**Kick-off memo: robot vacuum and mop**

We need a battery robot that vacuums and mops a flat in one pass, then returns to our existing dock tower to charge and be emptied. The customer is a brand that sells only online. Its buyers have pets, short carpets and hard floors. Hair jams and shipping damage cause most of its returns.

**Volume and cost:** 50,000 a year. Factory cost about €95, for a €249 shelf price.

**Size and mass**
- At most 365 mm across, soft bristles aside, and 110 mm high, to pass under furniture.
- At most 3 kg with nothing in it.

**Performance**
- Holds 300 ml of dust and 300 ml of water.
- 4 kPa suction at the top setting.
- 250 minutes on a hard floor at the lowest suction.
- Drives at 0.3 m/s and climbs a 20 mm threshold, also when full.
- Maps rooms in the dark and does not drive off stairs.

**The tower is fixed.** Heights are from the floor, distances from the parked robot's centre.
- Two sprung pins, 19 V and 1 A, 60 mm high and 100 mm apart. They press inward at 163 mm, 18 degrees to each side of straight aft.
- A suction nozzle for an upright opening of 20 x 28 mm, on the centreline, 36.5 mm high and 142 mm aft. It draws about 15 kPa.
- An infrared homing beacon.

**Care and shipping**
- The main brush and the filter come out by hand. Other wear parts need no more than a cross-head screwdriver.
- Nothing may come loose or crack when the packed carton falls 0.8 m.

Layout, materials, processes and suppliers are open. Bring me the choices with their reasons, and say plainly where a target isn't met.

---

**What a full robot asks of its wheels**

I allow 2.7 kg for the robot, 26.5 N, and 4 N for a full load: 30.5 N. A 68 mm tyre against a 20 mm edge has a lever of √(34² − 14²) = 31 mm. If the two wheels carry everything, each needs 15.2 N × 31 mm = 0.47 N·m. That is the worst drive load.

**Decisions**

1. **The tower decides what sits at the back.** Its nozzle and pins meet the robot's rear, so the dust and water box fills the rear bay and its emptying port faces the nozzle directly. A box at the front would need a dirt duct past wheels and brush. The battery lies across the front as counterweight. The pins land where the box is, so the charging contacts are on its lid, and sprung wipers in the top shell pick up the current. The price is that the robot can't charge with the box out.

2. **Mapping in the dark costs height.** A camera would let the robot end at its 77 mm glass, but it needs light. A central lidar under a cap on four posts brings the height to 96.3 mm, inside the limit.

3. **Eight cells, not four or sixteen.** Cruising takes about 17 W. A 4S2P pack of 3 Ah cells holds 86 Wh and gives 86 / 17 = 5.1 h. Cells of 2.5 Ah would cost less, but their 72 Wh give 254 minutes, and only if a new pack is used to the end. Four cells would give 2.5 h. A second 392 g pack would bring the robot to 3.09 kg, over the limit.

4. **Brushed motors and shared moulded gears, for the price.** Brushless drives would need a three-phase controller for each of the four motors. Both wheels and the side brush use the same train: three stages of 12:36 and one of 12:28, or 63:1. The main brush reuses the last cluster gear. Eight gear shapes make all 19 gears.
   - Wheels: 85 rpm on a 68 mm tyre is 0.30 m/s. The driver's current limit allows 0.6 N·m against the 0.47 needed.
   - Last mesh: 0.6 N·m / 11.2 mm = 54 N. On teeth 4.8 mm wide, module 0.8, form factor 0.32, that is 44 MPa, a short-time load for acetal, which yields at about 65.
   - Axle: it is weakest where the wheel's 4 mm seat ends, 4.1 mm from the tyre's middle. 15.2 N upward and as much sideways at the floor give 15.2 × (4.1 + 34) = 579 N·mm there, or 92 MPa in bending, against a yield of some 250. Rolling alone gives 10, too little for fatigue at the step.

5. **The wheel springs carry only part of the weight.** Each wheel hangs on a 50 mm arm, which is also its gear case, and drops 25 mm. A spring that carried the whole load would let traction jack the body up. Here 7.5 N on a 32 mm ear gives 240 N·mm, and rated drive adds 300. A wheel load of 540 / 50 = 11 N, and a little more for the arm's own weight, holds it on its stop. It must be worked out whether caster, brush and mop leave a wheel that much; if not, the springs must be weaker.

6. **The main brush follows the floor.** Fixed to the chassis, it would lose the floor or dig in as the tyres sink into carpet. Its deck rides on two runners and pivots 49 mm behind the roller, with 2.6 mm of travel down and 5 mm up. Two bristle rows reach 1 mm into the floor; two blades clear it by 0.2 mm and beat carpet. The motor turns 7,800 rpm through 6:1, so the roller turns 1,300. Its rated 0.05 N·m takes 6.8 W of the motor's 11 W.

7. **Hair comes out by hand.** The brush guard pulls off its sloped catches, the roller's end cap tilts out, and the roller draws off a loose square drive. The caster pulls out of its socket against an O-ring. The side brush keeps one screw.

8. **One gasket for both of the box's air joints.** Air goes from the brush through a 42 x 20 mm duct, over a weir in the box, through the filter to a 40 W blower, and out through a foam silencer and the right grille. One gasket rings both windows between box and bulkhead. About 1,060 mm² at 25 kPa pushes back with 26.5 N, which loads the box latch to about 10 MPa; its creep is to be tested. Narrow beads keep that force within a hand's push.

9. **Water is shared evenly.** The bulkhead's spigot opens the tank valve as the box goes home. A pump feeds a welded bar whose channel halves twice, so four spouts have equal ways to the cloth.

10. **The nose meets thresholds with ramps.** The bumper's lower edge rises from 18.4 mm on the flanks to 21.4 mm at the nose, with a 32 degree ramp behind it. The caster's cheeks and the guard's skids are ramps too. The bumper has 4 mm of travel and trips its switches after 1.4 mm.

11. **The battery is screwed in.** At an assumed 50 g in a carton drop the pack pushes with 0.392 × 9.81 × 50 = 192 N. A tray with two screws holds it, not snaps. It is too weak as drawn: an even load bends it with 96 × (74.5 − 33.8) = 3,900 N·mm, about 147 MPa, and ABS yields near 40. It needs deeper ribs, or screws along its sides.

**Making it at 50,000 a year**

- **Shells, chassis, box, most cases:** injection-moulded ABS. Walls are mostly 1.6 to 2 mm, with 0.6 to 1 degree of draft on most faces. Slides form grilles, bumper windows and box ports.
- **Wheel gear lids and brush gear case:** PA6-GF30, since the lids carry the springs all the time and the case a warm motor.
- **Gears, caster fork and roller:** moulded acetal.
- **Tyres:** TPE moulded over the wheels, turned by ten keys.
- **Roller core, blades, guard lip:** extruded and cut to length.
- **Flaps, bellows, filler plug:** moulded silicone, soft enough for their undercuts to strip from the tool.
- **Wheel axles and caster stem:** cold-headed steel.
- **Contacts, wipers, bumper spring:** progressive die.
- **Gaskets, pre-filter, silencer:** die-cut foam.
- **Bought:** motors, blower, lidar, pump, pack, sensors, filter, bearings, 2 mm toughened glass.

**Leads and hoses**

- Leads run above the main board, with slack at the wheel arms and service loops to the top shell.
- Dock, brush and pump leads have three different plug series, so they can't be swapped.
- Two hoses join spigot, pump and drip nozzle.

**Assembly**

1. Build wheel arms, brush drives, caster and box as units; grease the gears before closing the cases.
2. Weld the drip bar under the chassis; fit sensors, pump, speaker, and the bumper's switches and spring.
3. Fit caster, side drive, brush deck, wheel arms with their housings, drop switches and springs, bulkhead with blower, and silencer.
4. Screw down the main board and plug in the leads.
5. Fit lidar, key and wipers to the top shell; plug in its leads with the shell held up, then screw it from below.
6. Slide the bumper on and screw its two retainers from below.
7. Fit battery, tray and side brush; bond the glass; push in the box and clip on the mop.

**Check against the brief**

- **Width and height:** met, 330 of 365 mm over the rub strip and 96.3 of 110 mm, or 104.3 mm with the taller box.
- **Mass:** not shown. 2.7 kg is an allowance; the pieces must be added up against 3 kg.
- **Dust:** missed. About 350 ml remain after the filter's room and the weir, but roughly 90 ml of that lie ahead of the weir, where dirt would block the inlet. That leaves about 260 ml. The box must grow by 8 mm, and bulkhead, top shell and bumper with it: 8 × 260 / 42 mm of depth = 50 ml more, or 310 ml, to be measured before the moulds are cut. That makes the robot 104.3 mm high and a little heavier, and the charging contacts must reach lower.
- **Water:** missed by about 1 %. The tank holds 297 ml to the brim. The taller box must add these 3 ml, but hardly more, since water aft unloads the caster.
- **Suction:** the blower is rated at 4 kPa; to be tested at the brush.
- **Run time:** to be tested. 86 / 17 gives 304 minutes, so 250 minutes take 82 % of a new pack and the rest is reserve for its ageing. At 4 kPa with every drive loaded, 71 W leaves 86 / 71 = 1.2 h.
- **Speed:** met, 0.30 m/s.
- **One pass:** missed in flats with carpet, which the mop would wet. Its board needs a lift.
- **20 mm threshold:** torque is enough. Grip must be 31 / 14 = 2.2 and rubber gives about 1, so the lugs must hook over the edge, or be made deeper. That and the drag of the mop are to be tested. An oblique approach can meet the 18.4 mm flank edge. After such a knock the software turns the robot square to the threshold and tries again, since the lidar looks over it.
- **Dark mapping:** to be tested; the lidar needs no room light.
- **Stairs:** missed when it backs, to be tested ahead. The front sensors look 31 mm ahead of the caster's contact, but none looks aft. It could back off a stair and hit someone, so it needs cliff sensors behind the wheels too; their place has to be worked out.
- **Tower:** positions of pins and port met; homing and emptying to be tested.
- **Care:** met. Brush and filter come out by hand, the side brush, battery and wheel arms with a cross-head screwdriver. Hair jams are to be tested.
- **Carton drop:** missed by the battery tray; to be tested once that is stronger.
- **Cost:** not costed; to be added up against €95 before release. Brushed motors, shared gears and moulded ABS serve it.
- **Weak spot:** with a full box and no mop, the caster carries only about 1 N. The mop board is then missing as rear support, so hard acceleration may lift the nose. The software must limit it when the mop is off.

The model that follows lacks the rear cliff sensors, the taller box, the stronger battery tray and the mop's lift, and all hold up its release. The software for thresholds and acceleration changes no moulded part, but must be in before the first robot is sold.

design.py (build123d, millimetres) builds the pieces and their assembly, and ends with product, the parts list, where each made piece names the folder of its shop programs. Its other words: bodies: what moves as one, the first standing still; joins: how the copies of a body hold; joints: a tree, each at 0 in the pose drawn; stops: copies that meet at the end of a range; couples: gears, screws, belts and cables; followers: pushed along until they touch; rolls: how it runs on the floor; springs: their two ends; cables: drawn only; order: each copy with the way it comes from, and how far; show: about six seconds of the product at work; along: threaded on before the wire is fixed; bends: pressed aside as the other moves; limbs: a latch, tab or flap that bends as part of its piece; carries: the load of its use; yearly: how many are made in a year; spec: the ratings, loads, sizes and flows of such a product; drives: what moves each axis; tools: tool points with their payload. Part 1 of 5:

FILE: design.py
"""Robot vacuum and mop, 330 mm, with a central lidar. The nose points to -y, the robot's left is +x."""
import functools
import math

from build123d import *


# Moulding
WALL, THIN = 2, 1.6
DRAFT, LEAST_DRAFT = 1, 0.6
SHUT_OFF = 4  # lean of the faces on which cavity and core shut on each other
LEAD_IN, CORNER_R = 0.4, THIN / 2
GATE_ROOM = 0.6  # room for the stump of a neighbour's gate
PILOT, CLEAR, BOSS = 2.3, 3.2, 6.2                    # for 2.9 thread-forming screws
SMALL_PILOT, SMALL_CLEAR, SMALL_BOSS = 1.75, 2.5, 4.6  # for 2.2 thread-forming screws

# Body
BODY_R, SKIRT_Z, SKIRT_DRAFT = 163.5, 18, 1.6
SHOULDER_R, SHOULDER_Z = 162, 72
RIM_R, RIM_Z = 138, 76.5
BELLY_Z, BELLY_R, CHINE_Z = 10, 140, 16.8
FLOOR_Z = BELLY_Z + WALL
DECK_Z, DECK_TOP = 73, 75
LEDGE_R, LEDGE_Z, GATE_LAND = 144, 70, 144.4
GLASS_R, GLASS_T = 131.5, 2
BEZEL_R = 133.6
TOP_Z = DECK_TOP + GLASS_T
BUMPER_END_Y, SHELL_END_Y, GAP_SWEEP = 7.5, 13, 20  # the gaps, at the wall, and their slant in plan
TOWER_D, TOWER_BORE, TOWER_Z = 10.6, 7, 55
SHELL_SCREWS = [(side * x, y) for x, y in ((60, -110), (50, -44), (140, 59), (114, 98)) for side in (1, -1)]

# Grilles: eight grooves, cut through in a diagonal band
GRILLE_Y, GRILLE_Z, GRILLE_PITCH, GRILLE_ROWS = (24, 112), 30.5, 4.4, 8
GROOVE_H, GROOVE_DEPTH = 1.8, 0.8
VENT_Y, VENT_LENGTH, VENT_STEP = 30.5, 38, 5.2

# Bumper
BUMPER_Z, BUMPER_TRAVEL = 18.4, 4
NOSE_Z, NOSE_Y = 21.4, (-158, -95)  # between these the lower edge rises to the rub strip, and so clears a 20 mm step
RAMP_R, RAMP_ANGLE, CHIN_ANGLE, CHINE_TOP = 138.5, 32, 15, 17.1  # the chassis' ramp under the nose, and its rim under the flanks
STRIP_R, STRIP_Z, STRIP_END_Y, STRIP_SEAT = 166.3, (21.5, 30), 56, 0.8
WINDOW_W, WINDOW_H, WINDOW_R, WINDOW_Z = 51.5, 25.5, 8.5, 50.3
OVAL_W, OVAL_H, OVAL_Y, OVAL_Z = 16, 32, -34.5, 46
STEP_R, FLANGE_R, FLANGE_Z, FLANGE_ANGLE = 141.5, 156.5, 23.3, 36.5
FLANGE_TOP = FLANGE_Z + WALL
RETAINER_ANGLE, SPIGOT_R, SPIGOT_SPREAD, SPIGOT_D, SIDE_SWAY = 25.5, 150, 6.5, 4.8, 1.2
SHELF_Z, RETAINER_SEAT = FLANGE_TOP + 0.3, FLANGE_Z - 1.5
LEAF_T, LEAF_H, LEAF_Y, LEAF_Z, LEAF_SCREWS = 0.4, 8, -152, 31, [(5, -146), (-5, -146)]
LEAF_ROOT, LEAF_WING, LEAF_ANGLE = 12, 36, 2.6
BUMP_SWITCH_R, BUMP_SWITCH_ANGLE, BUMP_SWITCH_Z = 150.9, 27, SHELF_Z + 8.6  # they trip after 1.4 of the 4 mm
SWITCH_HOLES, SWITCH_T, SWITCH_TIP = [(3.25, 0), (-3.25, 0)], 5.8, (10, 9.6)  # lever detector switch, on one peg and one screw
LEVER_PIVOT, LEVER_SWING = (-5, 4.6), 16
SWITCH_PRESSED = 7  # height of the lever's tip over the holes with the wheel dropped; it trips at 8.4 +-0.4, and may go down to 5.3

# Lidar turret and key
LIDAR_Y, ROTOR_D, TURRET_BORE = -16.5, 59, 61
CAP_W, CAP_R, CAP_Z = 70, 23.5, (92.2, 96.3)
INLAY_W, INLAY_R, INLAY_T = 57.5, 17.5, 0.5
TURRET_W, TURRET_R, TURRET_FOOT, POST_W, SCAN_Z = 71, 24, 77.4, 4.4, 88.6
LIDAR_SCREWS, LIDAR_SEAT = [(25 * i, 25 * j) for i in (1, -1) for j in (1, -1)], 69
POST_FLARE, POST_SCREW_R = 1.2, 32.9
KEY_Y, KEY_L, KEY_W, KEY_DISH = -96, 37.5, 17.4, 0.7
KEY_TRAVEL, KEY_PLAY = 0.3, 0.3  # the key lies on its switches, with play under the deck
KEY_STEMS, KEY_BOARD_Z, KEY_SCREWS, TACT_H = [(0, 10), (0, -10)], 64.4, [(15, 0), (-15, 0)], 4.3

# Gears: (module, teeth, profile shift), 20 degrees
PINION, WHEEL_36 = (0.6, 12, 0.35), (0.6, 36, -0.35)
COARSE_PINION, OUTPUT_28, OUTPUT_24 = (0.8, 12, 0.35), (0.8, 28, -0.35), (0.8, 24, -0.35)
IDLER = (0.6, 30, 0)
BACKLASH, PIN_D, GEAR_BORE = 0.15, 2, 2.15
PIN_SLOT = (PIN_D + 0.4, PIN_D + 0.04)  # the lids' slots, a slip fit, take up what case and lid shrink apart
GEAR_W, GEAR_LEVEL, FIRST_LEVEL = 3, 3.6, 0.8
CLUSTER_L, LAST_CLUSTER_L, OUTPUT_W, WHEEL_GEAR_HUB, END_PLAY = 6.8, 8.5, 4.8, 3.4, 0.15
CASE_DEPTH, CASE_R = 16.8, 13.8

# Wheel modules
TYRE_D, TYRE_W, TYRE_X, RIM_D, LUGS, LUG_H = 68, 17, 104, 58, 20, 2
AXLE_Y, AXLE_Z = 4, TYRE_D / 2
ARM_L, ARM_DROP, ARM_X = 50, 30, 123.6
PIVOT_Y = AXLE_Y - ARM_L
ARM_SCREWS = [(12, 10.6), (36.4, 10.6), (24.3, -18.4)]
SLEEVE_D, SLEEVE_L, TRUNNION_D = 28, 24.5, 8
AXLE_D, COLLAR_D, HUB_SEAT_D, BUSH_D, BUSH_L, BUSH_LIP = 5, 6, 4, 8, 4, 1.2
WELL_X, WELL_Y, WELL_R, WELL_ROOF = (102.5, 144.6), (-62, 40), 155, 50
WELL_SCREWS = [(134, -67), (112, 45), (138, 45)]
EAR_W, EAR_T, EAR_H, ANCHOR_Y = 8, 3, 32, 30
SPRING_D, SPRING_WIRE, SPRING_X = 7, 0.7, ARM_X + CASE_DEPTH + EAR_T / 2
DROP_SWITCH_X, DROP_SWITCH_Z = 131.2, WELL_ROOF + WALL + 1  # trips at 23 of the wheel's 25 mm of drop

# Caster
CASTER_Y, CASTER_WELL_D, CASTER_ROOF, CASTER_TOP = -120, 38, 26, 40
ROLLER_D, ROLLER_W, TRAIL, STEM_D, FORK_D, CASTER_PIN_SEAT = 19, 13, 6, 4, 35.5, 2.92

# Main brush, on a deck that rides on the floor and floats up and down about a pivot behind it
BRUSH_Y, BRUSH_Z, BRUSH_D, BRUSH_HALF, CORE_D = -8, 20, 42, 80, 22  # the bristles reach 1 into the floor
HOOD_R, HOOD_Z, HOOD_X = 21.5, 8, 82.6
DECK_PIVOT, DECK_SINK, DECK_FLOAT, DECK_TRUNNION_D = (41, 24), 3, 5.8, 5  # degrees: 2.6 mm down and 5 mm up at the roller
DECK_LUGS = [(-39.5, -36.5), (97.3, 100.2)]
DUCT_X, DUCT_Z, DUCT_END, BELLOWS_L = (-32, 10), (22, 42), 44, 5.7
BRUSH_MOTOR, BRUSH_CASE_DEPTH = (40, 16), 10.7
BRUSH_CASE_SCREWS = [(-8, 14.5), (5, 17), (23.5, 16)]
DRIVE_SQUARE, DRIVE_SHOULDER, DRIVE_BEARING = 6.8, -5.2, (10, 15, 4)  # 6700 ball bearing
CAP_POCKET_X, END_CAP_W, END_CAP_T, IDLE_BEARING = -86.9, 14, 6, (3, 10, 4)  # 623 ball bearing
GUARD_HOOKS, CATCH_Z = [(45, -1), (-60, -1), (45, 1), (-55, 1)], 18
LIP_Y, STOP_POST, HOOD_GATE = 12.8, (52, BRUSH_Y), (0, BRUSH_Y - HOOD_R - 1.3)
SKIDS, SKID_W, SKID_Y, SKID_Z = (-78, -24, 24, 78), 2.7, -47, 15  # ramps that lift the deck over a threshold
RUNNERS = (-83, 80)  # they carry the deck on the floor

# Side brush
SIDE_X, SIDE_Y, SIDE_ANGLE = -100, -101, -76
SIDE_ARM, SIDE_REACH, SIDE_HUB_Z = 28, 59, (4, 9.5)
SIDE_BASE_Z, SIDE_SHAFT_D, SIDE_SQUARE, SIDE_BUSH = 23, 7, 4.6, (10, 10)
SIDE_EARS = [(19, 5), (4, -33)]

# Battery well, boards and sensors
BATTERY, BATTERY_X, BATTERY_Y, BATTERY_ROOF = (135, 38, 38), 4, -75, 52  # eight 18650 cells, 4S2P
PLUG, PLUG_SPOT, PLUG_TOP = (6, 13), (67, BATTERY_Y), 58  # sprung contacts in the well's roof, which the pack's pads meet as it goes in
BATTERY_SCREWS, EAR_TOP = [(BATTERY_X + side * 74.5, BATTERY_Y) for side in (1, -1)], 14.4
BOARD_Z, BOARD_T = 56.5, 1.6
BOARD_OUTLINE = [(50, -128), (50, -102), (61, -102), (61, -52), (42, -52), (42, -40), (31, -40), (31, -50)]  # left half
BOARD_SCREWS = [(side * x, y) for x, y in ((30, -107), (36.5, -45)) for side in (1, -1)]
KEY_SOCKET = (15, 10)  # on the key board
SOCKETS = {  # on the main board
    "battery": (56, -77), "dock": (37, -56), "brush": (29, -56), "pump": (45, -56), "fan": (-56, -76), "side": (-56, -87), "speaker": (45.5, -115.5),
    "lidar": (-18, -62), "keys": (33, KEY_Y + KEY_SOCKET[1]), "homing": (19, -56), "front eye": (5.5, -123), "box": (9.6, -56), "mop": (48, -87.5),
    "left wall": (56, -89.5), "right wall": (-45, -56), "left bump": (13.5, -123), "right bump": (-2.5, -123),
    **{f"{side} {name}": (hand * x, y) for side, hand in (("left", 1), ("right", -1))
       for name, (x, y) in {"wheel": (56, -61), "drop": (56, -97.3), "cliff": (45.5, -107.5), "nose cliff": (45.5, -123.2)}.items()},
}
CLIFF, CLIFF_EAR = (18, 9, 10), (12.4, 7.4)  # the sensor, and the reach and height of its screw ear
NOSE_CLIFF_R, NOSE_CLIFF_ANGLE, NOSE_CLIFF_Z = 147, 8.6, 20  # in the chin: 31 ahead of the caster, and the robot stops in 15
SIDE_CLIFF = (115, -73)
FRONT_EYE_Y, FRONT_EYE_Z, NOSE_NOTCH = -131, 44, (34, 44)
WALL_SENSOR, WALL_SENSOR_Z, WALL_SENSOR_SIZE, WALL_SENSOR_EAR = (149.2, -31), 16.5, (4, 9), (7.5, 7.5)  # 3 behind its window, which moves with the bumper
SPEAKER, SPEAKER_D = (90.5, -91), 20
PUMP, PUMP_D, DRIP = (117, 61), 20, (107.5, 89)

# Rear bay, box and fan
BAY_X, BAY_Z, BAY_TOP, STEP_Y = 100.3, 18, 66, 67
BULKHEAD_Y, BAY_GASKET_T, BAY_BEAD, BAY_GAP = 49, 4, 3.5, 2.9  # the box squeezes the foam by a good quarter
FAN_X, FAN_Z, FAN_D, FAN_EYE, GASKET_T = -69, 42, 57, 26, 2
FAN_SCREWS = [(23.5, 23.5), (-23.5, -23.5)]
BOX_X, BOX_Y, BOX_R, BOX_Z, BOX_SEAM_Z = 99.4, 54, 162, (BAY_Z + 0.05, 62), 54.5
TANK_X, CHANNEL_Y, GRIP_LIP, BOX_GATE = 16, 142, 3.5, (0, 108)
WEIR_Y, WEIR_Z = (76, 98), 40  # foot and crest of the ramp that keeps the dirt off the inlet flap
FILTER, FILTER_X, FILTER_GASKET_T, FILTER_GAP = (55, 24, 42), -69.5, 2, 1.45
FILTER_WINDOW = (FILTER_X - 23, FILTER_X + 23, 25, 57)
PORT, PORT_Z, AIR_INLET_Y = (20, 28), 36.5, 104  # emptying port of 560 mm2
VALVE, VALVE_SEAT, VALVE_LIFT, FILLER, FILLER_D = (30, 24.3), 3, 2, (70, 90), 14
LID_Z = BOX_Z[1] + 1
LID_TOP = LID_Z + THIN
LID_HOOKS, LID_CATCH_Z = (-30, 60), 53
LID_RAILS = [(-94, 90), (-60, 114), (8, 128)]  # x and aft end of the rails that hold the lid on its gasket
CONTACT_ANGLE, CONTACT_W, CONTACT_T, CONTACT_FROM, CONTACT_STUDS = 18, 8, 0.4, 126, (144, 155)
WIPER_T, WIPER_Z, WIPER_HOLES, WIPER_KNEE = 0.3, 70.4, (108, 102, 97), 128  # screw, peg and solder eye
CONTACT_X = round(WIPER_KNEE * math.tan(math.radians(CONTACT_ANGLE)), 1)
HOMING_X, HOMING_W, HOMING_Z = 18, 6, (67.6, 69.2)  # two receivers look aft through the band over the box
HOMING_BAR, HOMING_SCREW, HOMING_LEAD = (146, 152), (0, 142), -12
LEAD_X, LEAD_CLIP_Z = {CONTACT_X: 1.4, -CONTACT_X: 1.4, HOMING_LEAD: 2}, 68  # place and width of the clips of the two charging cores and the homing lead
MAGNET, HALL, HALL_EAR = (6, 3), 8, (8.5, 4)  # a Hall switch finds the box, and another the mop
BOX_MAGNET, MOP_MAGNET = (8, 55), (117, 88)

# Mop
MOP_Y, MOP_X, MOP_R, MOP_Z, MOP_LOW, MOP_TOP = 69, 125, 161.5, 2, 10, 15.8
MOP_LATCH_Y, MOP_RISE_Y, MOP_NOTCH_ANGLE = 76.5, 90, 19
MOP_HOOK_X, MOP_HOOK_Y, MOP_BARB_Z = 107.4, (104.5, 114.5), 17.35  # rear hooks, which let go at a pull
MOP_PEGS, MOP_PEG_D = [(0, 77), (0, 140)], 4  # they hold the board across, with 0.25 of play
DRIP_LANE, DRIP_PITCH, DRIP_BAR_T = 4, 60, 2.8
DRIPS = [(DRIP_PITCH * (k - 1.5), DRIP[1] + 2 * DRIP_LANE) for k in range(4)]

FRONT, SIDE = Plane.XZ, Plane.YZ  # sketch planes: FRONT looks along -y, SIDE along +x
LEAN = math.tan(math.radians(LEAST_DRAFT))


# ---------------------------------------------------------------- sketches and features

def polar(r, angle, about=(0, 0)):
    return about[0] + r * math.cos(math.radians(angle)), about[1] + r * math.sin(math.radians(angle))


def bearing_from_nose(r, angle):
    return polar(r, angle - 90)


def rect(x0, x1, y0, y1, r=0):
    with BuildSketch() as s:
        with Locations(((x0 + x1) / 2, (y0 + y1) / 2)):
            RectangleRounded(abs(x1 - x0), abs(y1 - y0), r) if r else Rectangle(abs(x1 - x0), abs(y1 - y0))
    return s.sketch


def rects(w, h, *spots, r=0):
    return Sketch() + [rect(x - w / 2, x + w / 2, y - h / 2, y + h / 2, r) for x, y in spots or [(0, 0)]]


def discs(d, *spots):
    with BuildSketch() as s:
        with Locations(*spots or [(0, 0)]):
            Circle(d / 2)
    return s.sketch


def oblong(length, width, at=(0, 0), angle=90):
    with BuildSketch() as s:
        with Locations(at):
            SlotOverall(length, width, rotation=angle)
    return s.sketch


def shape(*corners, r=0):
    turn = sum(a[0] * b[1] - b[0] * a[1] for a, b in zip(corners, corners[1:] + corners[:1]))
    with BuildSketch() as s:
        Polygon(*(corners if turn > 0 else corners[::-1]), align=None)
        if r:
            fillet(s.vertices(), r)
    return s.sketch


def wedge(half_angle):
    """The sector that spans half_angle to each side of the nose."""
    return shape((0, 0), *(bearing_from_nose(300, half_angle * k / 2) for k in range(-2, 3)))


def rounded_corners(sketch, r):
    with BuildSketch() as s:
        add(sketch)
        fillet(s.vertices(), r)
    return s.sketch


def both(sketch):
    """A sketch and its mirror image on the other side of the robot."""
    return sketch + sketch.mirror(Plane.YZ)


def belt(circles, inset=0):
    """The outline drawn taut round circles (centre, radius), given anticlockwise."""
    circles = [(c, r - inset) for c, r in circles]
    normals = [math.degrees(math.atan2(b[1] - a[1], b[0] - a[0]) - math.acos((ra - rb) / math.dist(a, b)))
               for (a, ra), (b, rb) in zip(circles, circles[1:] + circles[:1])]
    with BuildSketch() as s:
        with BuildLine():
            for k, (centre, r) in enumerate(circles):
                start, end = normals[k - 1], normals[k]
                ThreePointArc(polar(r, start, centre), polar(r, start + (end - start) % 360 / 2, centre), polar(r, end, centre))
                onward, radius = circles[(k + 1) % len(circles)]
                Line(polar(r, end, centre), polar(radius, end, onward))
        make_face()
    return s.sketch


def tapered(sketch, start, end, lean=DRAFT, on=Plane.XY):
    """The sketch extruded from start to end along the plane's normal; it narrows toward the end by lean degrees."""
    solids = []
    for face in sketch.faces():
        solid = Solid.extrude(face.moved(Location((0, 0, start))), (0, 0, end - start))
        if lean:
            sides = [f for f in solid.faces() if abs(f.normal_at().Z) < 0.5]
            solid = solid.draft(sides, Plane((0, 0, start), z_dir=(0, 0, end - start)), lean)
        solids.append(solid.moved(on.location))
    return Part(solids)


def pad(sketch, start, end, lean=DRAFT, on=Plane.XY):
    """A drafted boss, rib or wall, rooted at start."""
    add(tapered(sketch, start, end, lean, on))


def pocket(sketch, start, end, lean=DRAFT, on=Plane.XY):
    """A drafted pocket or window, with its mouth at start."""
    add(tapered(sketch, start, end, lean, on), mode=Mode.SUBTRACT)


def inside_corners(part, where=lambda at: True):
    """The edges at which two faces meet in a sharp inside corner, chosen by where their middles lie."""
    faces, corners = {}, []
    for face in part.faces():
        for edge in face.edges():
            faces.setdefault(edge, []).append(face)
    for edge, pair in faces.items():
        if len(pair) == 2 and where(middle := edge @ 0.5):
            a, b = (face.normal_at(middle) for face in pair)
            if a.get_angle(b) > 45 and part.is_inside(middle + (a - b) * 0.02):
                corners.append(edge)
    return corners


def level(*heights):
    return lambda at: any(abs(at.Z - z) < 0.01 for z in heights)


def rounded_room(sketch, start, end, lean=DRAFT, r=CORNER_R):
    """What a drafted pocket takes away, rounded where its walls meet its floor."""
    room = tapered(sketch, start, end, lean)
    return room.fillet(r, [edge for edge in room.edges() if level(end)(edge @ 0.5)])


def turned(*profile):
    """The (radius, z) profile revolved about z, with its seam to the rear."""
    with BuildPart() as p:
        revolve(SIDE * shape(*profile), Axis.Z)
    return p.part


def bores(d, spots, start, end, lead=LEAD_IN, on=Plane.XY, lean=0):
    """Cored holes from start to end, with a lead-in at the mouth."""
    way = math.copysign(1, end - start)
    mouth = [(d / 2 + lead, start), (d / 2, start + way * lead)] if lead else [(d / 2, start)]
    pin = turned((0, start), *mouth, (d / 2 - abs(end - start) * math.tan(math.radians(lean)), end), (0, end))
    add([pin.moved(on.location * Location(spot)) for spot in spots], mode=Mode.SUBTRACT)


def pilots(d, spots, start, end, lead=LEAD_IN, on=Plane.XY):
    """Screw holes, cored by drafted pins."""
    bores(d, spots, start, end, lead, on, LEAST_DRAFT)


def switch_seat(spots, floor, z):
    """Two bosses under a microswitch: a peg on the first, a screw hole in the second."""
    pad(discs(4.4, *spots), floor, z)
    pad(discs(2, spots[0]), z, z + 3, 0)
    pilots(1.6, spots[1:], z, z - 5, 0.2)


def mirrored(piece, plane):
    with BuildPart() as p:
        add(mirror(piece, plane, mode=Mode.PRIVATE))
    return p.part


def skirt_r(z):
    return BODY_R - (z - SKIRT_Z) * math.tan(math.radians(SKIRT_DRAFT))


def skirt(inset, z0=SKIRT_Z - 5, z1=SHOULDER_Z + 10):
    """All that lies inside the side wall's outer face, less inset."""
    return turned((0, z0), (skirt_r(z0) - inset, z0), (skirt_r(z1) - inset, z1), (0, z1))


def shifted(spots, dx, dy):
    return [(x + dx, y + dy) for x, y in spots]


def ear_aft_face(z):
    """Where the aft face of a wheel arm's ear passes height z, with the wheel dropped."""
    drop = math.radians(ARM_DROP)
    return PIVOT_Y + EAR_W / 2 / math.cos(drop) + (z - AXLE_Z) * math.tan(drop)


DROP_SWITCH = (DROP_SWITCH_X, ear_aft_face(DROP_SWITCH_Z + SWITCH_T - 0.9) + SWITCH_PRESSED)
CLIFF_SEATS = [(bearing_from_nose(NOSE_CLIFF_R, NOSE_CLIFF_ANGLE), NOSE_CLIFF_Z, NOSE_CLIFF_ANGLE), (SIDE_CLIFF, FLOOR_Z + 1, 0)]  # on the left
WALL_SENSOR_SCREWS = [(side * WALL_SENSOR[0], WALL_SENSOR[1] + side * WALL_SENSOR_EAR[0]) for side in (1, -1)]
BOX_SENSOR_SCREW, MOP_SENSOR_SCREW = polar(HALL_EAR[0], 180, BOX_MAGNET), polar(HALL_EAR[0], 0, MOP_MAGNET)
POST_SCREWS = [polar(POST_SCREW_R, 90 * k) for k in range(4)]
SPIGOTS = [bearing_from_nose(SPIGOT_R, side * RETAINER_ANGLE + a) for side in (1, -1) for a in (SPIGOT_SPREAD, -SPIGOT_SPREAD)]
SIDE_SCREWS = [(SIDE_X + x, SIDE_Y - y) for x, y in SIDE_EARS]
BUMP_SWITCHES = [Location(bearing_from_nose(BUMP_SWITCH_R, side * BUMP_SWITCH_ANGLE), 180 + side * BUMP_SWITCH_ANGLE) for side in (1, -1)]
BUMP_SWITCH_HOLES = [[tuple((place * Pos(-side * x, y)).position)[:2] for x, y in SWITCH_HOLES] for side, place in zip((1, -1), BUMP_SWITCHES)]


# ---------------------------------------------------------------- top shell, glass, turret and key

def behind(y):
    """The plan aft of a gap line that meets the wall at y and sweeps forward toward the middle."""
    at = lambda x: y + (x - BODY_R) * math.tan(math.radians(GAP_SWEEP))
    return shape((120, at(120)), (200, at(200)), (200, 200), (-200, 200), (-200, at(200)), (-120, at(120)))


def rear_plan(inset=0):
    with BuildSketch() as s:
        add(discs(2 * (BODY_R - inset)).rotate(Axis.Z, -90) & behind(SHELL_END_Y + inset))
        fillet(s.vertices().filter_by(lambda v: abs(v.X) > RIM_R), 4 - inset)
    return s.sketch


def rim_z(r):
    return RIM_Z + (SHOULDER_Z - RIM_Z) * (r - RIM_R) / (SHOULDER_R - RIM_R)


def into_top():
    """The room under the top shell, and half a wall into it."""
    rim = lambda r: (r, rim_z(r) - WALL / 2)
    return turned((0, 0), (SHOULDER_R - 1, 0), rim(SHOULDER_R - 1), rim(RIM_R + 1), (RIM_R + 1, LEDGE_Z + 1), (GLASS_R + 0.5, LEDGE_Z + 1), (GLASS_R + 0.5, DECK_Z + 1), (0, DECK_Z + 1))


def grille(stations):
    """Eight slots in side view; stations gives each row's two ends."""
    slant = GROOVE_H * VENT_STEP / GRILLE_PITCH / 2
    rows = []
    for k in range(GRILLE_ROWS):
        (y0, y1, slanted), z = stations(k), GRILLE_Z + k * GRILLE_PITCH
        s, h = slant * slanted, GROOVE_H / 2
        rows.append(shape((y0 - s, z - h), (y1 - s, z - h), (y1 + s, z + h), (y0 + s, z + h)))
    return Sketch() + rows


WHEEL_ROOM = [(WELL_X[1] + 4 + (LEDGE_Z - z) * math.tan(math.radians(SHUT_OFF)), z) for z in (SKIRT_Z, LEDGE_Z)]  # inner edge of the rim's end walls


def rear_openings():
    """The opening for the box, and over it the notches that the homing eye looks through."""
    opening = tapered(shape((-BAY_X - 1.4, 0), (BAY_X + 1.4, 0), (BAY_X + 0.7, BAY_TOP), (-BAY_X - 0.7, BAY_TOP), r=4), -100, -200, 0, FRONT)
    return opening + tapered(both(rect(HOMING_X - HOMING_W / 2 - 0.25, HOMING_X + HOMING_W / 2 + 0.25, SHOULDER_R - 6, 200)), BAY_TOP - 1, HOMING_Z[1] + 0.1)


def under_rim():
    """The hollow of the rear rim, rounded at the shoulder."""
    shoulder = SHOULDER_R - WALL, rim_z(SHOULDER_R - WALL) - WALL
    room = turned((RIM_R + 1, 0), (RIM_R + WALL, rim_z(RIM_R + WALL) - WALL), shoulder, (skirt_r(0) - WALL, 0))
    return room.fillet(CORNER_R, [edge for edge in room.edges() if level(shoulder[1])(edge @ 0.5)])


def make_top_shell():
    with BuildPart() as p:
        # rear rim and side wall
        pad(rear_plan(), SKIRT_Z, RIM_Z + 1, SKIRT_DRAFT)
        add(turned((RIM_R - 0.2, LEDGE_Z), (RIM_R, RIM_Z - 0.5), (RIM_R + 0.5, RIM_Z), (SHOULDER_R - 0.7, SHOULDER_Z + 0.1), (170, SHOULDER_Z - 9),
                   (170, SKIRT_Z), *WHEEL_ROOM), mode=Mode.INTERSECT)
        # deck, the bezel round the glass, and the ledge under the bumper's flange
        add(turned((0, DECK_Z), (GLASS_R, DECK_Z), (GLASS_R + 0.1, LEDGE_Z), (LEDGE_R, LEDGE_Z), (LEDGE_R - 0.1, LEDGE_Z + WALL), (BEZEL_R + 0.1, LEDGE_Z + WALL),
                   (BEZEL_R, TOP_Z), (GLASS_R + 1.05, TOP_Z), (GLASS_R + 1, DECK_TOP), (0, DECK_TOP)))
        add(tapered(rear_plan(WALL), SKIRT_Z, RIM_Z, SKIRT_DRAFT) & under_rim(), mode=Mode.SUBTRACT)
        add(rear_openings(), mode=Mode.SUBTRACT)
        # grilles
        grooves = tapered(grille(lambda k: (*GRILLE_Y, 0)), 105, 170, 0, SIDE) - skirt(GROOVE_DEPTH)
        vents = tapered(grille(lambda k: (VENT_Y + k * VENT_STEP, VENT_Y + k * VENT_STEP + VENT_LENGTH, 1)), 105, 170, 0, SIDE)
        for cutter in (grooves, vents):
            add([cutter, cutter.mirror(Plane.YZ)], mode=Mode.SUBTRACT)
        # seats of the lidar and the key
        lidar_screws = shifted(LIDAR_SCREWS, 0, LIDAR_Y)
        pad(discs(SMALL_BOSS + 0.3, *lidar_screws), DECK_Z, LIDAR_SEAT)
        pilots(SMALL_PILOT, lidar_screws, LIDAR_SEAT, DECK_Z + 1)
        pocket(discs(TURRET_BORE, (0, LIDAR_Y)), DECK_Z, DECK_TOP)
        bores(SMALL_CLEAR, shifted(POST_SCREWS, 0, LIDAR_Y), DECK_Z, DECK_TOP, 0)
        pad(oblong(KEY_L + 2.8, KEY_W + 2.8, (0, KEY_Y)), DECK_TOP, TOP_Z)
        pocket(oblong(KEY_L + 0.6, KEY_W + 0.6, (0, KEY_Y)), DECK_Z, TOP_Z)
        key_screws = shifted(KEY_SCREWS, 0, KEY_Y)
        pad(discs(SMALL_BOSS, *key_screws), DECK_Z, KEY_BOARD_Z + BOARD_T)
        pilots(SMALL_PILOT, key_screws, KEY_BOARD_Z + BOARD_T, DECK_Z + 0.5)
        # screw bosses
        pad(discs(BOSS + 0.3, *SHELL_SCREWS), DECK_Z + 0.2, TOWER_Z, LEAST_DRAFT)
        pilots(PILOT, SHELL_SCREWS, TOWER_Z, SHOULDER_Z)
        # seats of the charging wipers
        screws, pegs = ([(side * CONTACT_X, y) for side in (1, -1)] for y in WIPER_HOLES[:2])
        pad(discs(SMALL_BOSS, *screws) + discs(3.2, *pegs), DECK_Z, WIPER_Z)
        pad(discs(1.8, *pegs), WIPER_Z, WIPER_Z - 1.5)
        pilots(SMALL_PILOT, screws, WIPER_Z, DECK_TOP, 0.2)
        # post that ends the brush deck's rise
        pad(rects(1.8, 8, STOP_POST) + rects(6, 1.8, STOP_POST), DECK_Z, BRUSH_Z + HOOD_R + WALL + (DECK_PIVOT[0] - BRUSH_Y) * math.sin(math.radians(DECK_FLOAT)), LEAST_DRAFT)
        # flat land for the gate, under the bumper's flange
        pad(rect(-7, 7, -GATE_LAND, 2 - LEDGE_R), LEDGE_Z, LEDGE_Z + WALL)
        # rails over the box's lid, with a ramp at the aft end
        for x, end in LID_RAILS:
            ramp = tapered(shape((0, LID_TOP), (end - 14, LID_TOP), (end, DECK_Z - 1), (end, DECK_Z), (0, DECK_Z)), x - 2, x + 2, 0, SIDE)
            add(tapered(rect(x - 0.75, x + 0.75, BOX_Y + 3, end - 0.1), DECK_Z, LID_TOP + 0.1) & ramp)
        # ribs that stiffen the deck
        pad(both(rect(24, 25.2, -126, -52)) + rect(-90, 90, 84, 85.2) + both(rect(30, 31.2, 56, 124)), DECK_Z, DECK_Z - 2)
        # ribs that back the bulkhead's top edge and close the exhaust's room over the bay's wall
        face = BULKHEAD_Y - 0.1
        pad(shape((face, DECK_Z), (face, DECK_Z - 1.6), (face - 0.6, DECK_Z - 2.4), (face - 1.5, DECK_Z - 2.4), (face - 1.6, DECK_Z)), -BAY_X + 2, BAY_X, 0, SIDE)
        add(tapered(rect(-BAY_X - 2.2, -BAY_X - 0.5, BULKHEAD_Y + WALL + 0.2, 130), RIM_Z, BAY_TOP + 0.1, LEAST_DRAFT) & into_top())
        # forked clips that hold the leads up off the box, and in line with the bulkhead's notches
        for x, wide in LEAD_X.items():
            clips = [(x, y) for y in (BULKHEAD_Y - 3.6, BULKHEAD_Y + 6, 90)]
            pad(rects(wide + 2.8, 1.4, *clips), DECK_Z, LEAD_CLIP_Z)
            pocket(rect(x - wide / 2 - 0.1, x + wide / 2 + 0.1, BULKHEAD_Y - 6, 92), LEAD_CLIP_Z, DECK_Z - 2)
        # seat of the homing eye
        add(tapered(discs(SMALL_BOSS + 0.8, HOMING_SCREW), RIM_Z, HOMING_Z[1]) & into_top())
        pilots(SMALL_PILOT, [HOMING_SCREW], HOMING_Z[1], HOMING_Z[1] + 5.4, 0.2)
    return p.part


def make_glass():
    with BuildPart() as p:
        extrude(discs(2 * GLASS_R), GLASS_T)
        chamfer(p.edges().group_by(Axis.Z)[-1], 0.5)
        pocket(rects(TURRET_W + 0.8, TURRET_W + 0.8, (0, LIDAR_Y), r=TURRET_R + 0.4) + oblong(KEY_L + 3.4, KEY_W + 3.4, (0, KEY_Y)), 0, GLASS_T, 0)
    return p.part


def turret_room():
    return rounded_room(discs(TURRET_BORE + 0.6), DECK_TOP, CAP_Z[1] - INLAY_T - WALL)


def turret_foot_room():
    """The opening in the foot's frame, less the spokes that carry the posts."""
    spoke = POST_W + 2 * POST_FLARE
    return tapered(Rot(0, 0, 45) * (rects(TURRET_W - 3, TURRET_W - 3, r=TURRET_R - 1.5) - rects(spoke, 100) - rects(100, spoke)), DECK_TOP, TURRET_FOOT, 0)


def make_lidar_cover():
    """Built corner to x, so that the four slides between the posts draw along the axes."""
    turn = Rot(0, 0, 45)
    square = lambda w, r: turn * rects(w, w, r=r)
    ring_d, half = TURRET_BORE + 6, POST_W / 2 + POST_FLARE - 0.3
    post = rect(-half, half, DECK_TOP + 1, SCAN_Z) - both(rect(POST_W / 2, 10, TURRET_FOOT, SCAN_Z, POST_FLARE))
    envelope = turned((0, DECK_TOP), (TURRET_W / 2 - 0.4, DECK_TOP), (TURRET_W / 2 - 0.5, TURRET_FOOT + 3), (ring_d / 2, SCAN_Z), (0, SCAN_Z))
    with BuildPart() as p:
        pad(square(CAP_W, CAP_R), CAP_Z[0] + 1.5, CAP_Z[1], 8)
        fillet(p.edges().group_by(Axis.Z)[-1], 1.5)
        pad(square(CAP_W, CAP_R), CAP_Z[0] + 1.5, CAP_Z[0], 30)
        pocket(square(INLAY_W + 0.3, INLAY_R + 0.15), CAP_Z[1], CAP_Z[1] - INLAY_T)
        pad(discs(ring_d), CAP_Z[0], SCAN_Z, 0)
        fillet(inside_corners(p.part, level(CAP_Z[0])), WALL / 4)
        pad(square(TURRET_W, TURRET_R), DECK_TOP, TURRET_FOOT, 3)
        add(turret_foot_room(), mode=Mode.SUBTRACT)
        add([(tapered(post, -40, 40, 0, FRONT) & envelope).rotate(Axis.Z, angle) for angle in (45, 135)])
        pilots(SMALL_PILOT, [(turn * Pos(*s)).position for s in POST_SCREWS], DECK_TOP, DECK_TOP + 5.2, 0.2)
        add(turret_room(), mode=Mode.SUBTRACT)
    return p.part


def make_cap_inlay():
    with BuildPart() as p:
        extrude(rects(INLAY_W, INLAY_W, r=INLAY_R), INLAY_T)
    return p.part


KEY_FLANGE = DECK_Z - KEY_PLAY


def make_key():
    with BuildPart() as p:
        pad(oblong(KEY_L, KEY_W), KEY_FLANGE, TOP_Z)
        pocket(oblong(KEY_L - 1.2, KEY_W - 1.2), TOP_Z, TOP_Z - KEY_DISH, 80)
        pad(oblong(KEY_L + 4, KEY_W + 4), KEY_FLANGE, KEY_FLANGE - 1.4)
        pocket(oblong(KEY_L - 2.8, KEY_W - 2.8), KEY_FLANGE - 1.4, TOP_Z - KEY_DISH - 1.4)
        pad(discs(2.6, *KEY_STEMS), TOP_Z - KEY_DISH - 1.4, KEY_BOARD_Z + BOARD_T + TACT_H)
    return p.part


# ---------------------------------------------------------------- bumper

def bumper_half():
    return tapered(rect(-190, 190, -200, 100) - behind(BUMPER_END_Y + 0.3), BUMPER_Z, RIM_Z + 1, LEAST_DRAFT)


def bumper_room():
    shoulder = SHOULDER_R - WALL, rim_z(SHOULDER_R - WALL) - WALL
    room = turned((0, 0), (skirt_r(0) - WALL, 0), shoulder, (RIM_R - 1, rim_z(RIM_R - 1) - WALL), (0, rim_z(RIM_R - 1) - WALL))
    return room.fillet(WALL / 2, [edge for edge in room.edges() if level(shoulder[1])(edge @ 0.5)])


def under_nose():
    """All that lies under the rising lower edge."""
    return tapered(shape((-200, 0), (NOSE_Y[1], 0), (NOSE_Y[1], BUMPER_Z), (NOSE_Y[0], NOSE_Z), (-200, NOSE_Z)), -200, 200, 0, SIDE)


def window_outline(margin=0):
    return rects(WINDOW_W + 2 * margin, WINDOW_H + 2 * margin, (0, WINDOW_Z), r=WINDOW_R + margin)


def make_bumper():
    lip_from = 127  # the lip stays clear of the slide that forms the shelves
    with BuildPart() as p:
        add(turned((RIM_R - 0.1, RIM_Z - 2.5), (RIM_R, RIM_Z - 0.5), (RIM_R + 0.5, RIM_Z), (SHOULDER_R - 0.7, SHOULDER_Z + 0.1), (SHOULDER_R, SHOULDER_Z - 0.6),
                   (skirt_r(BUMPER_Z), BUMPER_Z), (RIM_R - 0.1, BUMPER_Z)))
        add(bumper_room(), mode=Mode.SUBTRACT)
        lip = turned((RIM_R + 0.1, LEDGE_Z + WALL + 0.3), (RIM_R + 1.5, LEDGE_Z + WALL + 0.3), (RIM_R + 1.6, RIM_Z - 1), (RIM_R, RIM_Z - 1))
        add(lip & tapered(both(rect(lip_from, 200, -200, 200)), RIM_Z, LEDGE_Z))
        add(bumper_half(), mode=Mode.INTERSECT)
        add(under_nose(), mode=Mode.SUBTRACT)
        # shelves that ride on the chassis flange and take the retainers' screws
        shelves = Sketch() + [belt([((x, y), 2.6), ((x, y - 20), 3.1)]) for x, y in SPIGOTS]
        add(tapered(shelves, SHELF_Z, SHELF_Z + 8) & skirt(1))
        pocket(rects(2.8, 8, *shifted(SPIGOTS, 0, -6.4), r=0.5), SHELF_Z, SHELF_Z + 6.6)
        pilots(SMALL_PILOT, SPIGOTS, SHELF_Z, SHELF_Z + 6.8)
        # groove of the rub strip, front window, and the wall sensors' ovals
        add((tapered(discs(340), STRIP_Z[0] + 1.5, STRIP_Z[1] - 1.5, 0) - skirt(STRIP_SEAT)) & tapered(rect(-200, 200, -200, -STRIP_END_Y), 0, 50, 0), mode=Mode.SUBTRACT)
        pocket(window_outline(0.3), BODY_R + 1, BODY_R - 7, DRAFT, FRONT)
        for side in (1, -1):
            pocket(oblong(OVAL_H + 3.4, OVAL_W + 3.4, (OVAL_Y, OVAL_Z)), side * BODY_R, side * (BODY_R - 10), 18, SIDE)
    return p.part


def make_rub_strip():
    low, high = STRIP_Z
    with BuildPart() as p:
        add(turned((skirt_r(low), low), (STRIP_R - 0.9, low + 0.4), (STRIP_R, low + 1.6), (STRIP_R - 0.3, high - 2), (STRIP_R - 1.2, high - 0.6), (skirt_r(high), high),
                   (skirt_r(high - 1.6), high - 1.6), (skirt_r(high - 1.6) - STRIP_SEAT, high - 1.6), (skirt_r(low + 1.6) - STRIP_SEAT, low + 1.6), (skirt_r(low + 1.6), low + 1.6)))
        add(tapered(rect(-200, 200, -200, -STRIP_END_Y - 0.2), 0, 50, 0), mode=Mode.INTERSECT)
    return p.part


def facing(solid, plane):
    """A solid of the robot, seen in the coordinates of a piece that is built on plane."""
    return solid.moved(plane.location.inverse())


def make_front_window():
    """Built on FRONT."""
    with BuildPart() as p:
        add(tapered(window_outline(0.2), BODY_R - 7, BODY_R + 1) & facing(skirt(0), FRONT))
        add(tapered(window_outline(2.5), BODY_R - 9, BODY_R) & facing(skirt(WALL), FRONT))
        add(facing(skirt(WALL + 1.2), FRONT), mode=Mode.SUBTRACT)
    return p.part


OVAL_ANGLE, OVAL_BACK = math.degrees(math.asin(OVAL_Y / (BODY_R - WALL - 1))), 158.2
OVAL_PLANE = SIDE.rotated((0, 0, OVAL_ANGLE))


def make_flank_window():
    """Built on OVAL_PLANE; it lies behind the oval, against the inside of the wall."""
    with BuildPart() as p:
        pad(oblong(OVAL_H + 5, OVAL_W + 5, (0, OVAL_Z)), OVAL_BACK, BODY_R)
        add(facing(skirt(WALL), OVAL_PLANE), mode=Mode.INTERSECT)
        pocket(oblong(OVAL_H - 3, OVAL_W - 3, (0, OVAL_Z)), BODY_R, OVAL_BACK + 1.2, 12)
    return p.part


def under_ramp(ahead=0, over=0):
    """All that lies under the cone that leads a threshold down to the belly."""
    foot = RAMP_R + ahead
    return turned((0, 0), (170, 0), (170, BELLY_Z + over + (170 - foot) * math.tan(math.radians(RAMP_ANGLE))), (foot, BELLY_Z + over), (0, BELLY_Z + over))


RETAINER_LEAD = BUMPER_TRAVEL + 1
RETAINER_SPIGOTS = [bearing_from_nose(SPIGOT_R, a) for a in (SPIGOT_SPREAD, -SPIGOT_SPREAD)]


def make_bumper_retainer():
    """Its ramp ends under the chassis' edge, so that a threshold meets no ledge.."""
    with BuildPart() as p:
        pad((discs(2 * (BODY_R - WALL - 0.3)) - discs(2 * (SPIGOT_R - 4.3))) & wedge(SPIGOT_SPREAD + 2.7), BELLY_Z, FLANGE_Z)
        add(under_ramp(RETAINER_LEAD, WALL), mode=Mode.INTERSECT)
        pad(discs(8.3, *RETAINER_SPIGOTS), BELLY_Z + 1, FLANGE_Z - 0.3, LEAST_DRAFT)
        pad(discs(SPIGOT_D, *RETAINER_SPIGOTS), FLANGE_Z - 0.3, SHELF_Z, 0)
        add(under_ramp(RETAINER_LEAD), mode=Mode.SUBTRACT)
        pocket(discs(5, *RETAINER_SPIGOTS), BELLY_Z, RETAINER_SEAT, LEAST_DRAFT)
        pilots(SMALL_CLEAR, RETAINER_SPIGOTS, RETAINER_SEAT, SHELF_Z, 0)
    return p.part


def strip_section(path, t, r):
    """Section of a bent strip: thickness t to the left of the path, inner bend radius r."""
    points = [Vector(*c) for c in path]
    ways = [(b - a).normalized() for a, b in zip(points, points[1:])]
    lefts = [Vector(-w.Y, w.X) for w in ways]
    mitres = [lefts[0], *((a + b) / (1 + a.dot(b)) for a, b in zip(lefts, lefts[1:])), lefts[-1]]
    others = [c + m * t for c, m in zip(points, mitres)]
    with BuildSketch() as s:
        add(shape(*((c.X, c.Y) for c in points + others[::-1])))
        for k in range(1, len(points) - 1):
            inner, outer = (others[k], points[k]) if ways[k - 1].cross(ways[k]).Z > 0 else (points[k], others[k])
            for corner, radius in ((inner, r), (outer, r + t)):
                fillet(s.vertices().sort_by_distance(corner)[0], radius)
    return s.sketch


LEAF_FOOT, LEAF_BEND_R, LEAF_RISE = (18, 10), 1.6, 4


def make_bumper_spring():
    """Two leaves on one foot. The origin is under the foot, at the back of the upright."""
    tip = polar(LEAF_WING, -LEAF_ANGLE, (LEAF_ROOT, -LEAF_T))
    with BuildPart() as p:
        pad(strip_section([(-LEAF_T, LEAF_RISE), (-LEAF_T, 0), (LEAF_FOOT[1], 0)], LEAF_T, LEAF_BEND_R), -LEAF_FOOT[0] / 2, LEAF_FOOT[0] / 2, 0, SIDE)
        pad(strip_section([(-tip[0], tip[1]), (-LEAF_ROOT, -LEAF_T), (LEAF_ROOT, -LEAF_T), tip], LEAF_T, LEAF_BEND_R), LEAF_RISE, LEAF_RISE + LEAF_H, 0)
        bores(SMALL_CLEAR, shifted(LEAF_SCREWS, 0, -LEAF_Y), 0, LEAF_T, 0)
    return p.part


# ---------------------------------------------------------------- chassis

def belly():
    """The chassis' outer form, carried on upward."""
    return turned((0, BELLY_Z), (BELLY_R, BELLY_Z), (BODY_R - 0.2, CHINE_Z), (BODY_R - 0.2, 80), (0, 80))


def rear_step(inset=0):
    """Plan of the raised floor, under the box and over the mop."""
    x, y, bay = BAY_X + inset, STEP_Y - inset, BULKHEAD_Y + 2 * WALL + 0.3 + CORNER_R - inset
    return shape((-200, y), (-x, y), (-x, bay), (x, bay), (x, y), (200, y), (200, 200), (-200, 200))


def under_flange():
    """The sector under the bumper's flange. Its ends lean, since the mould's parting steps up along them."""
    return tapered(wedge(FLANGE_ANGLE), FLANGE_Z, 0, -SHUT_OFF)


def front_rebate():
    """The ramp under the nose, and to each side of the chin the room of a retainer."""
    rooms = rounded_room(discs(400) - discs(2 * STEP_R - 0.3), 0, FLANGE_Z, LEAST_DRAFT) - tapered(wedge(CHIN_ANGLE), 0, FLANGE_Z, -LEAST_DRAFT)
    return (rooms + (under_ramp() & tapered(discs(400) - discs(2 * RAMP_R - 2), 0, FLANGE_Z, LEAST_DRAFT))) & under_flange()


def well_plan(wall=0):
    return rect(WELL_X[0] - wall, WELL_X[1] + wall, WELL_Y[0] - wall, WELL_Y[1] + wall) & discs(2 * (WELL_R + wall))


def well_ears(wide):
    return Sketch() + [oblong(2 * wide, wide, (x, y + math.copysign(wide / 2, -y))) for x, y in WELL_SCREWS]


def battery_plan(margin):
    return rects(BATTERY[0] + 2 * margin, BATTERY[1] + 2 * margin, (BATTERY_X, BATTERY_Y), r=margin + 1)


def cover_plan(margin):
    """The pack's plan, with a gable at each end for a screw."""
    corner = lambda i, j: ((BATTERY_X + i * (BATTERY[0] / 2 - 1), BATTERY_Y + j * (BATTERY[1] / 2 - 1)), margin + 1)
    left, right = ((screw, margin + 3.9) for screw in BATTERY_SCREWS)
    return belt([corner(1, -1), left, corner(1, 1), corner(-1, 1), right, corner(-1, -1)])


def drip_bar_plan(margin=0):
    reach = 3 + margin
    return rect(DRIPS[0][0] - reach, DRIP[0] + reach, DRIP[1] - reach, DRIPS[0][1] + reach, reach) - rect(DRIPS[-1][0] + reach, 200, DRIP[1] + reach, 200)


def bumper_slots():
    """Teardrops: they centre the bumper at rest, and let it sway and swing once it is pushed."""
    r = SPIGOT_D / 2 + 0.05
    return Sketch() + [belt([((x, y + 0.2), r + 0.2), ((x, y + BUMPER_TRAVEL - SIDE_SWAY), r + SIDE_SWAY)]) for x, y in SPIGOTS]


WALL_ROOT = BELLY_Z + 1  # walls and bosses start inside the floor

def front_wall():
    """The wall behind the bumper, rounded into the flange."""
    foot, top = FLANGE_TOP - 1, LEDGE_Z - 0.2
    drawn_in = (top - FLANGE_TOP) * LEAN
    with BuildPart() as p:
        add(turned((STEP_R - 1.7, foot), (STEP_R + 3, foot), (STEP_R + 3, FLANGE_TOP), (STEP_R + 0.6, FLANGE_TOP),
                   (STEP_R + 0.6 - drawn_in, top), (STEP_R - 1.7 + drawn_in, top)))
        fillet(inside_corners(p.part), CORNER_R)
        add(tapered(wedge(33), foot, LEDGE_Z, LEAST_DRAFT), mode=Mode.INTERSECT)
    return p.part


def floor_walls():
    """The bumper's flange with its wall, the wells of wheels, battery and caster, the rib that ties them, and the towers, all rounded into the floor."""
    with BuildPart() as p:
        pad(discs(2 * BODY_R), WALL_ROOT, FLOOR_Z, 0)
        pad((discs(2 * FLANGE_R + 0.4) - discs(2 * (STEP_R - 2.4))) & wedge(FLANGE_ANGLE + 1.2), WALL_ROOT, FLANGE_TOP)
        add(front_wall())
        pad(both(well_plan(WALL + 0.25)), WALL_ROOT, AXLE_Z, LEAST_DRAFT)
        pad(cover_plan(1.2 + WALL), WALL_ROOT, EAR_TOP + WALL)
        pad(discs(CASTER_WELL_D + 2 * WALL, (0, CASTER_Y)), WALL_ROOT, CASTER_ROOF + WALL)
        pad(rect(-WELL_X[0] + 1, WELL_X[0] - 1, -60.7, -59.3) - battery_plan(1.5), WALL_ROOT, 20)
        pad(discs(TOWER_D, *SHELL_SCREWS), WALL_ROOT, TOWER_Z, LEAST_DRAFT)
        pad(discs(7.8, *BOARD_SCREWS), WALL_ROOT, BOARD_Z, LEAST_DRAFT)
        fillet(inside_corners(p.part, level(FLOOR_Z)), CORNER_R)
    return p.part


def bay_walls():
    """The walls of the box's bay, rounded into the raised floor."""
    front = BULKHEAD_Y + WALL + 0.1
    with BuildPart() as p:
        pad(both(rect(BAY_X, BAY_X + 2.4, front, 122)), WALL_ROOT, BAY_TOP, LEAST_DRAFT)
        walls = p.part
        pad(both(rect(BAY_X - 1.5, BAY_X + 4, front - 2, 124)), BAY_Z - 1, BAY_Z, 0)
        fillet(inside_corners(p.part, level(BAY_Z)), CORNER_R)
        add(tapered(rear_step(WALL - 0.5) + both(rect(BAY_X - 2, BAY_X + 1, front + 1, 124)), 0, BAY_TOP, 0), mode=Mode.INTERSECT)
        add(walls)
    return p.part
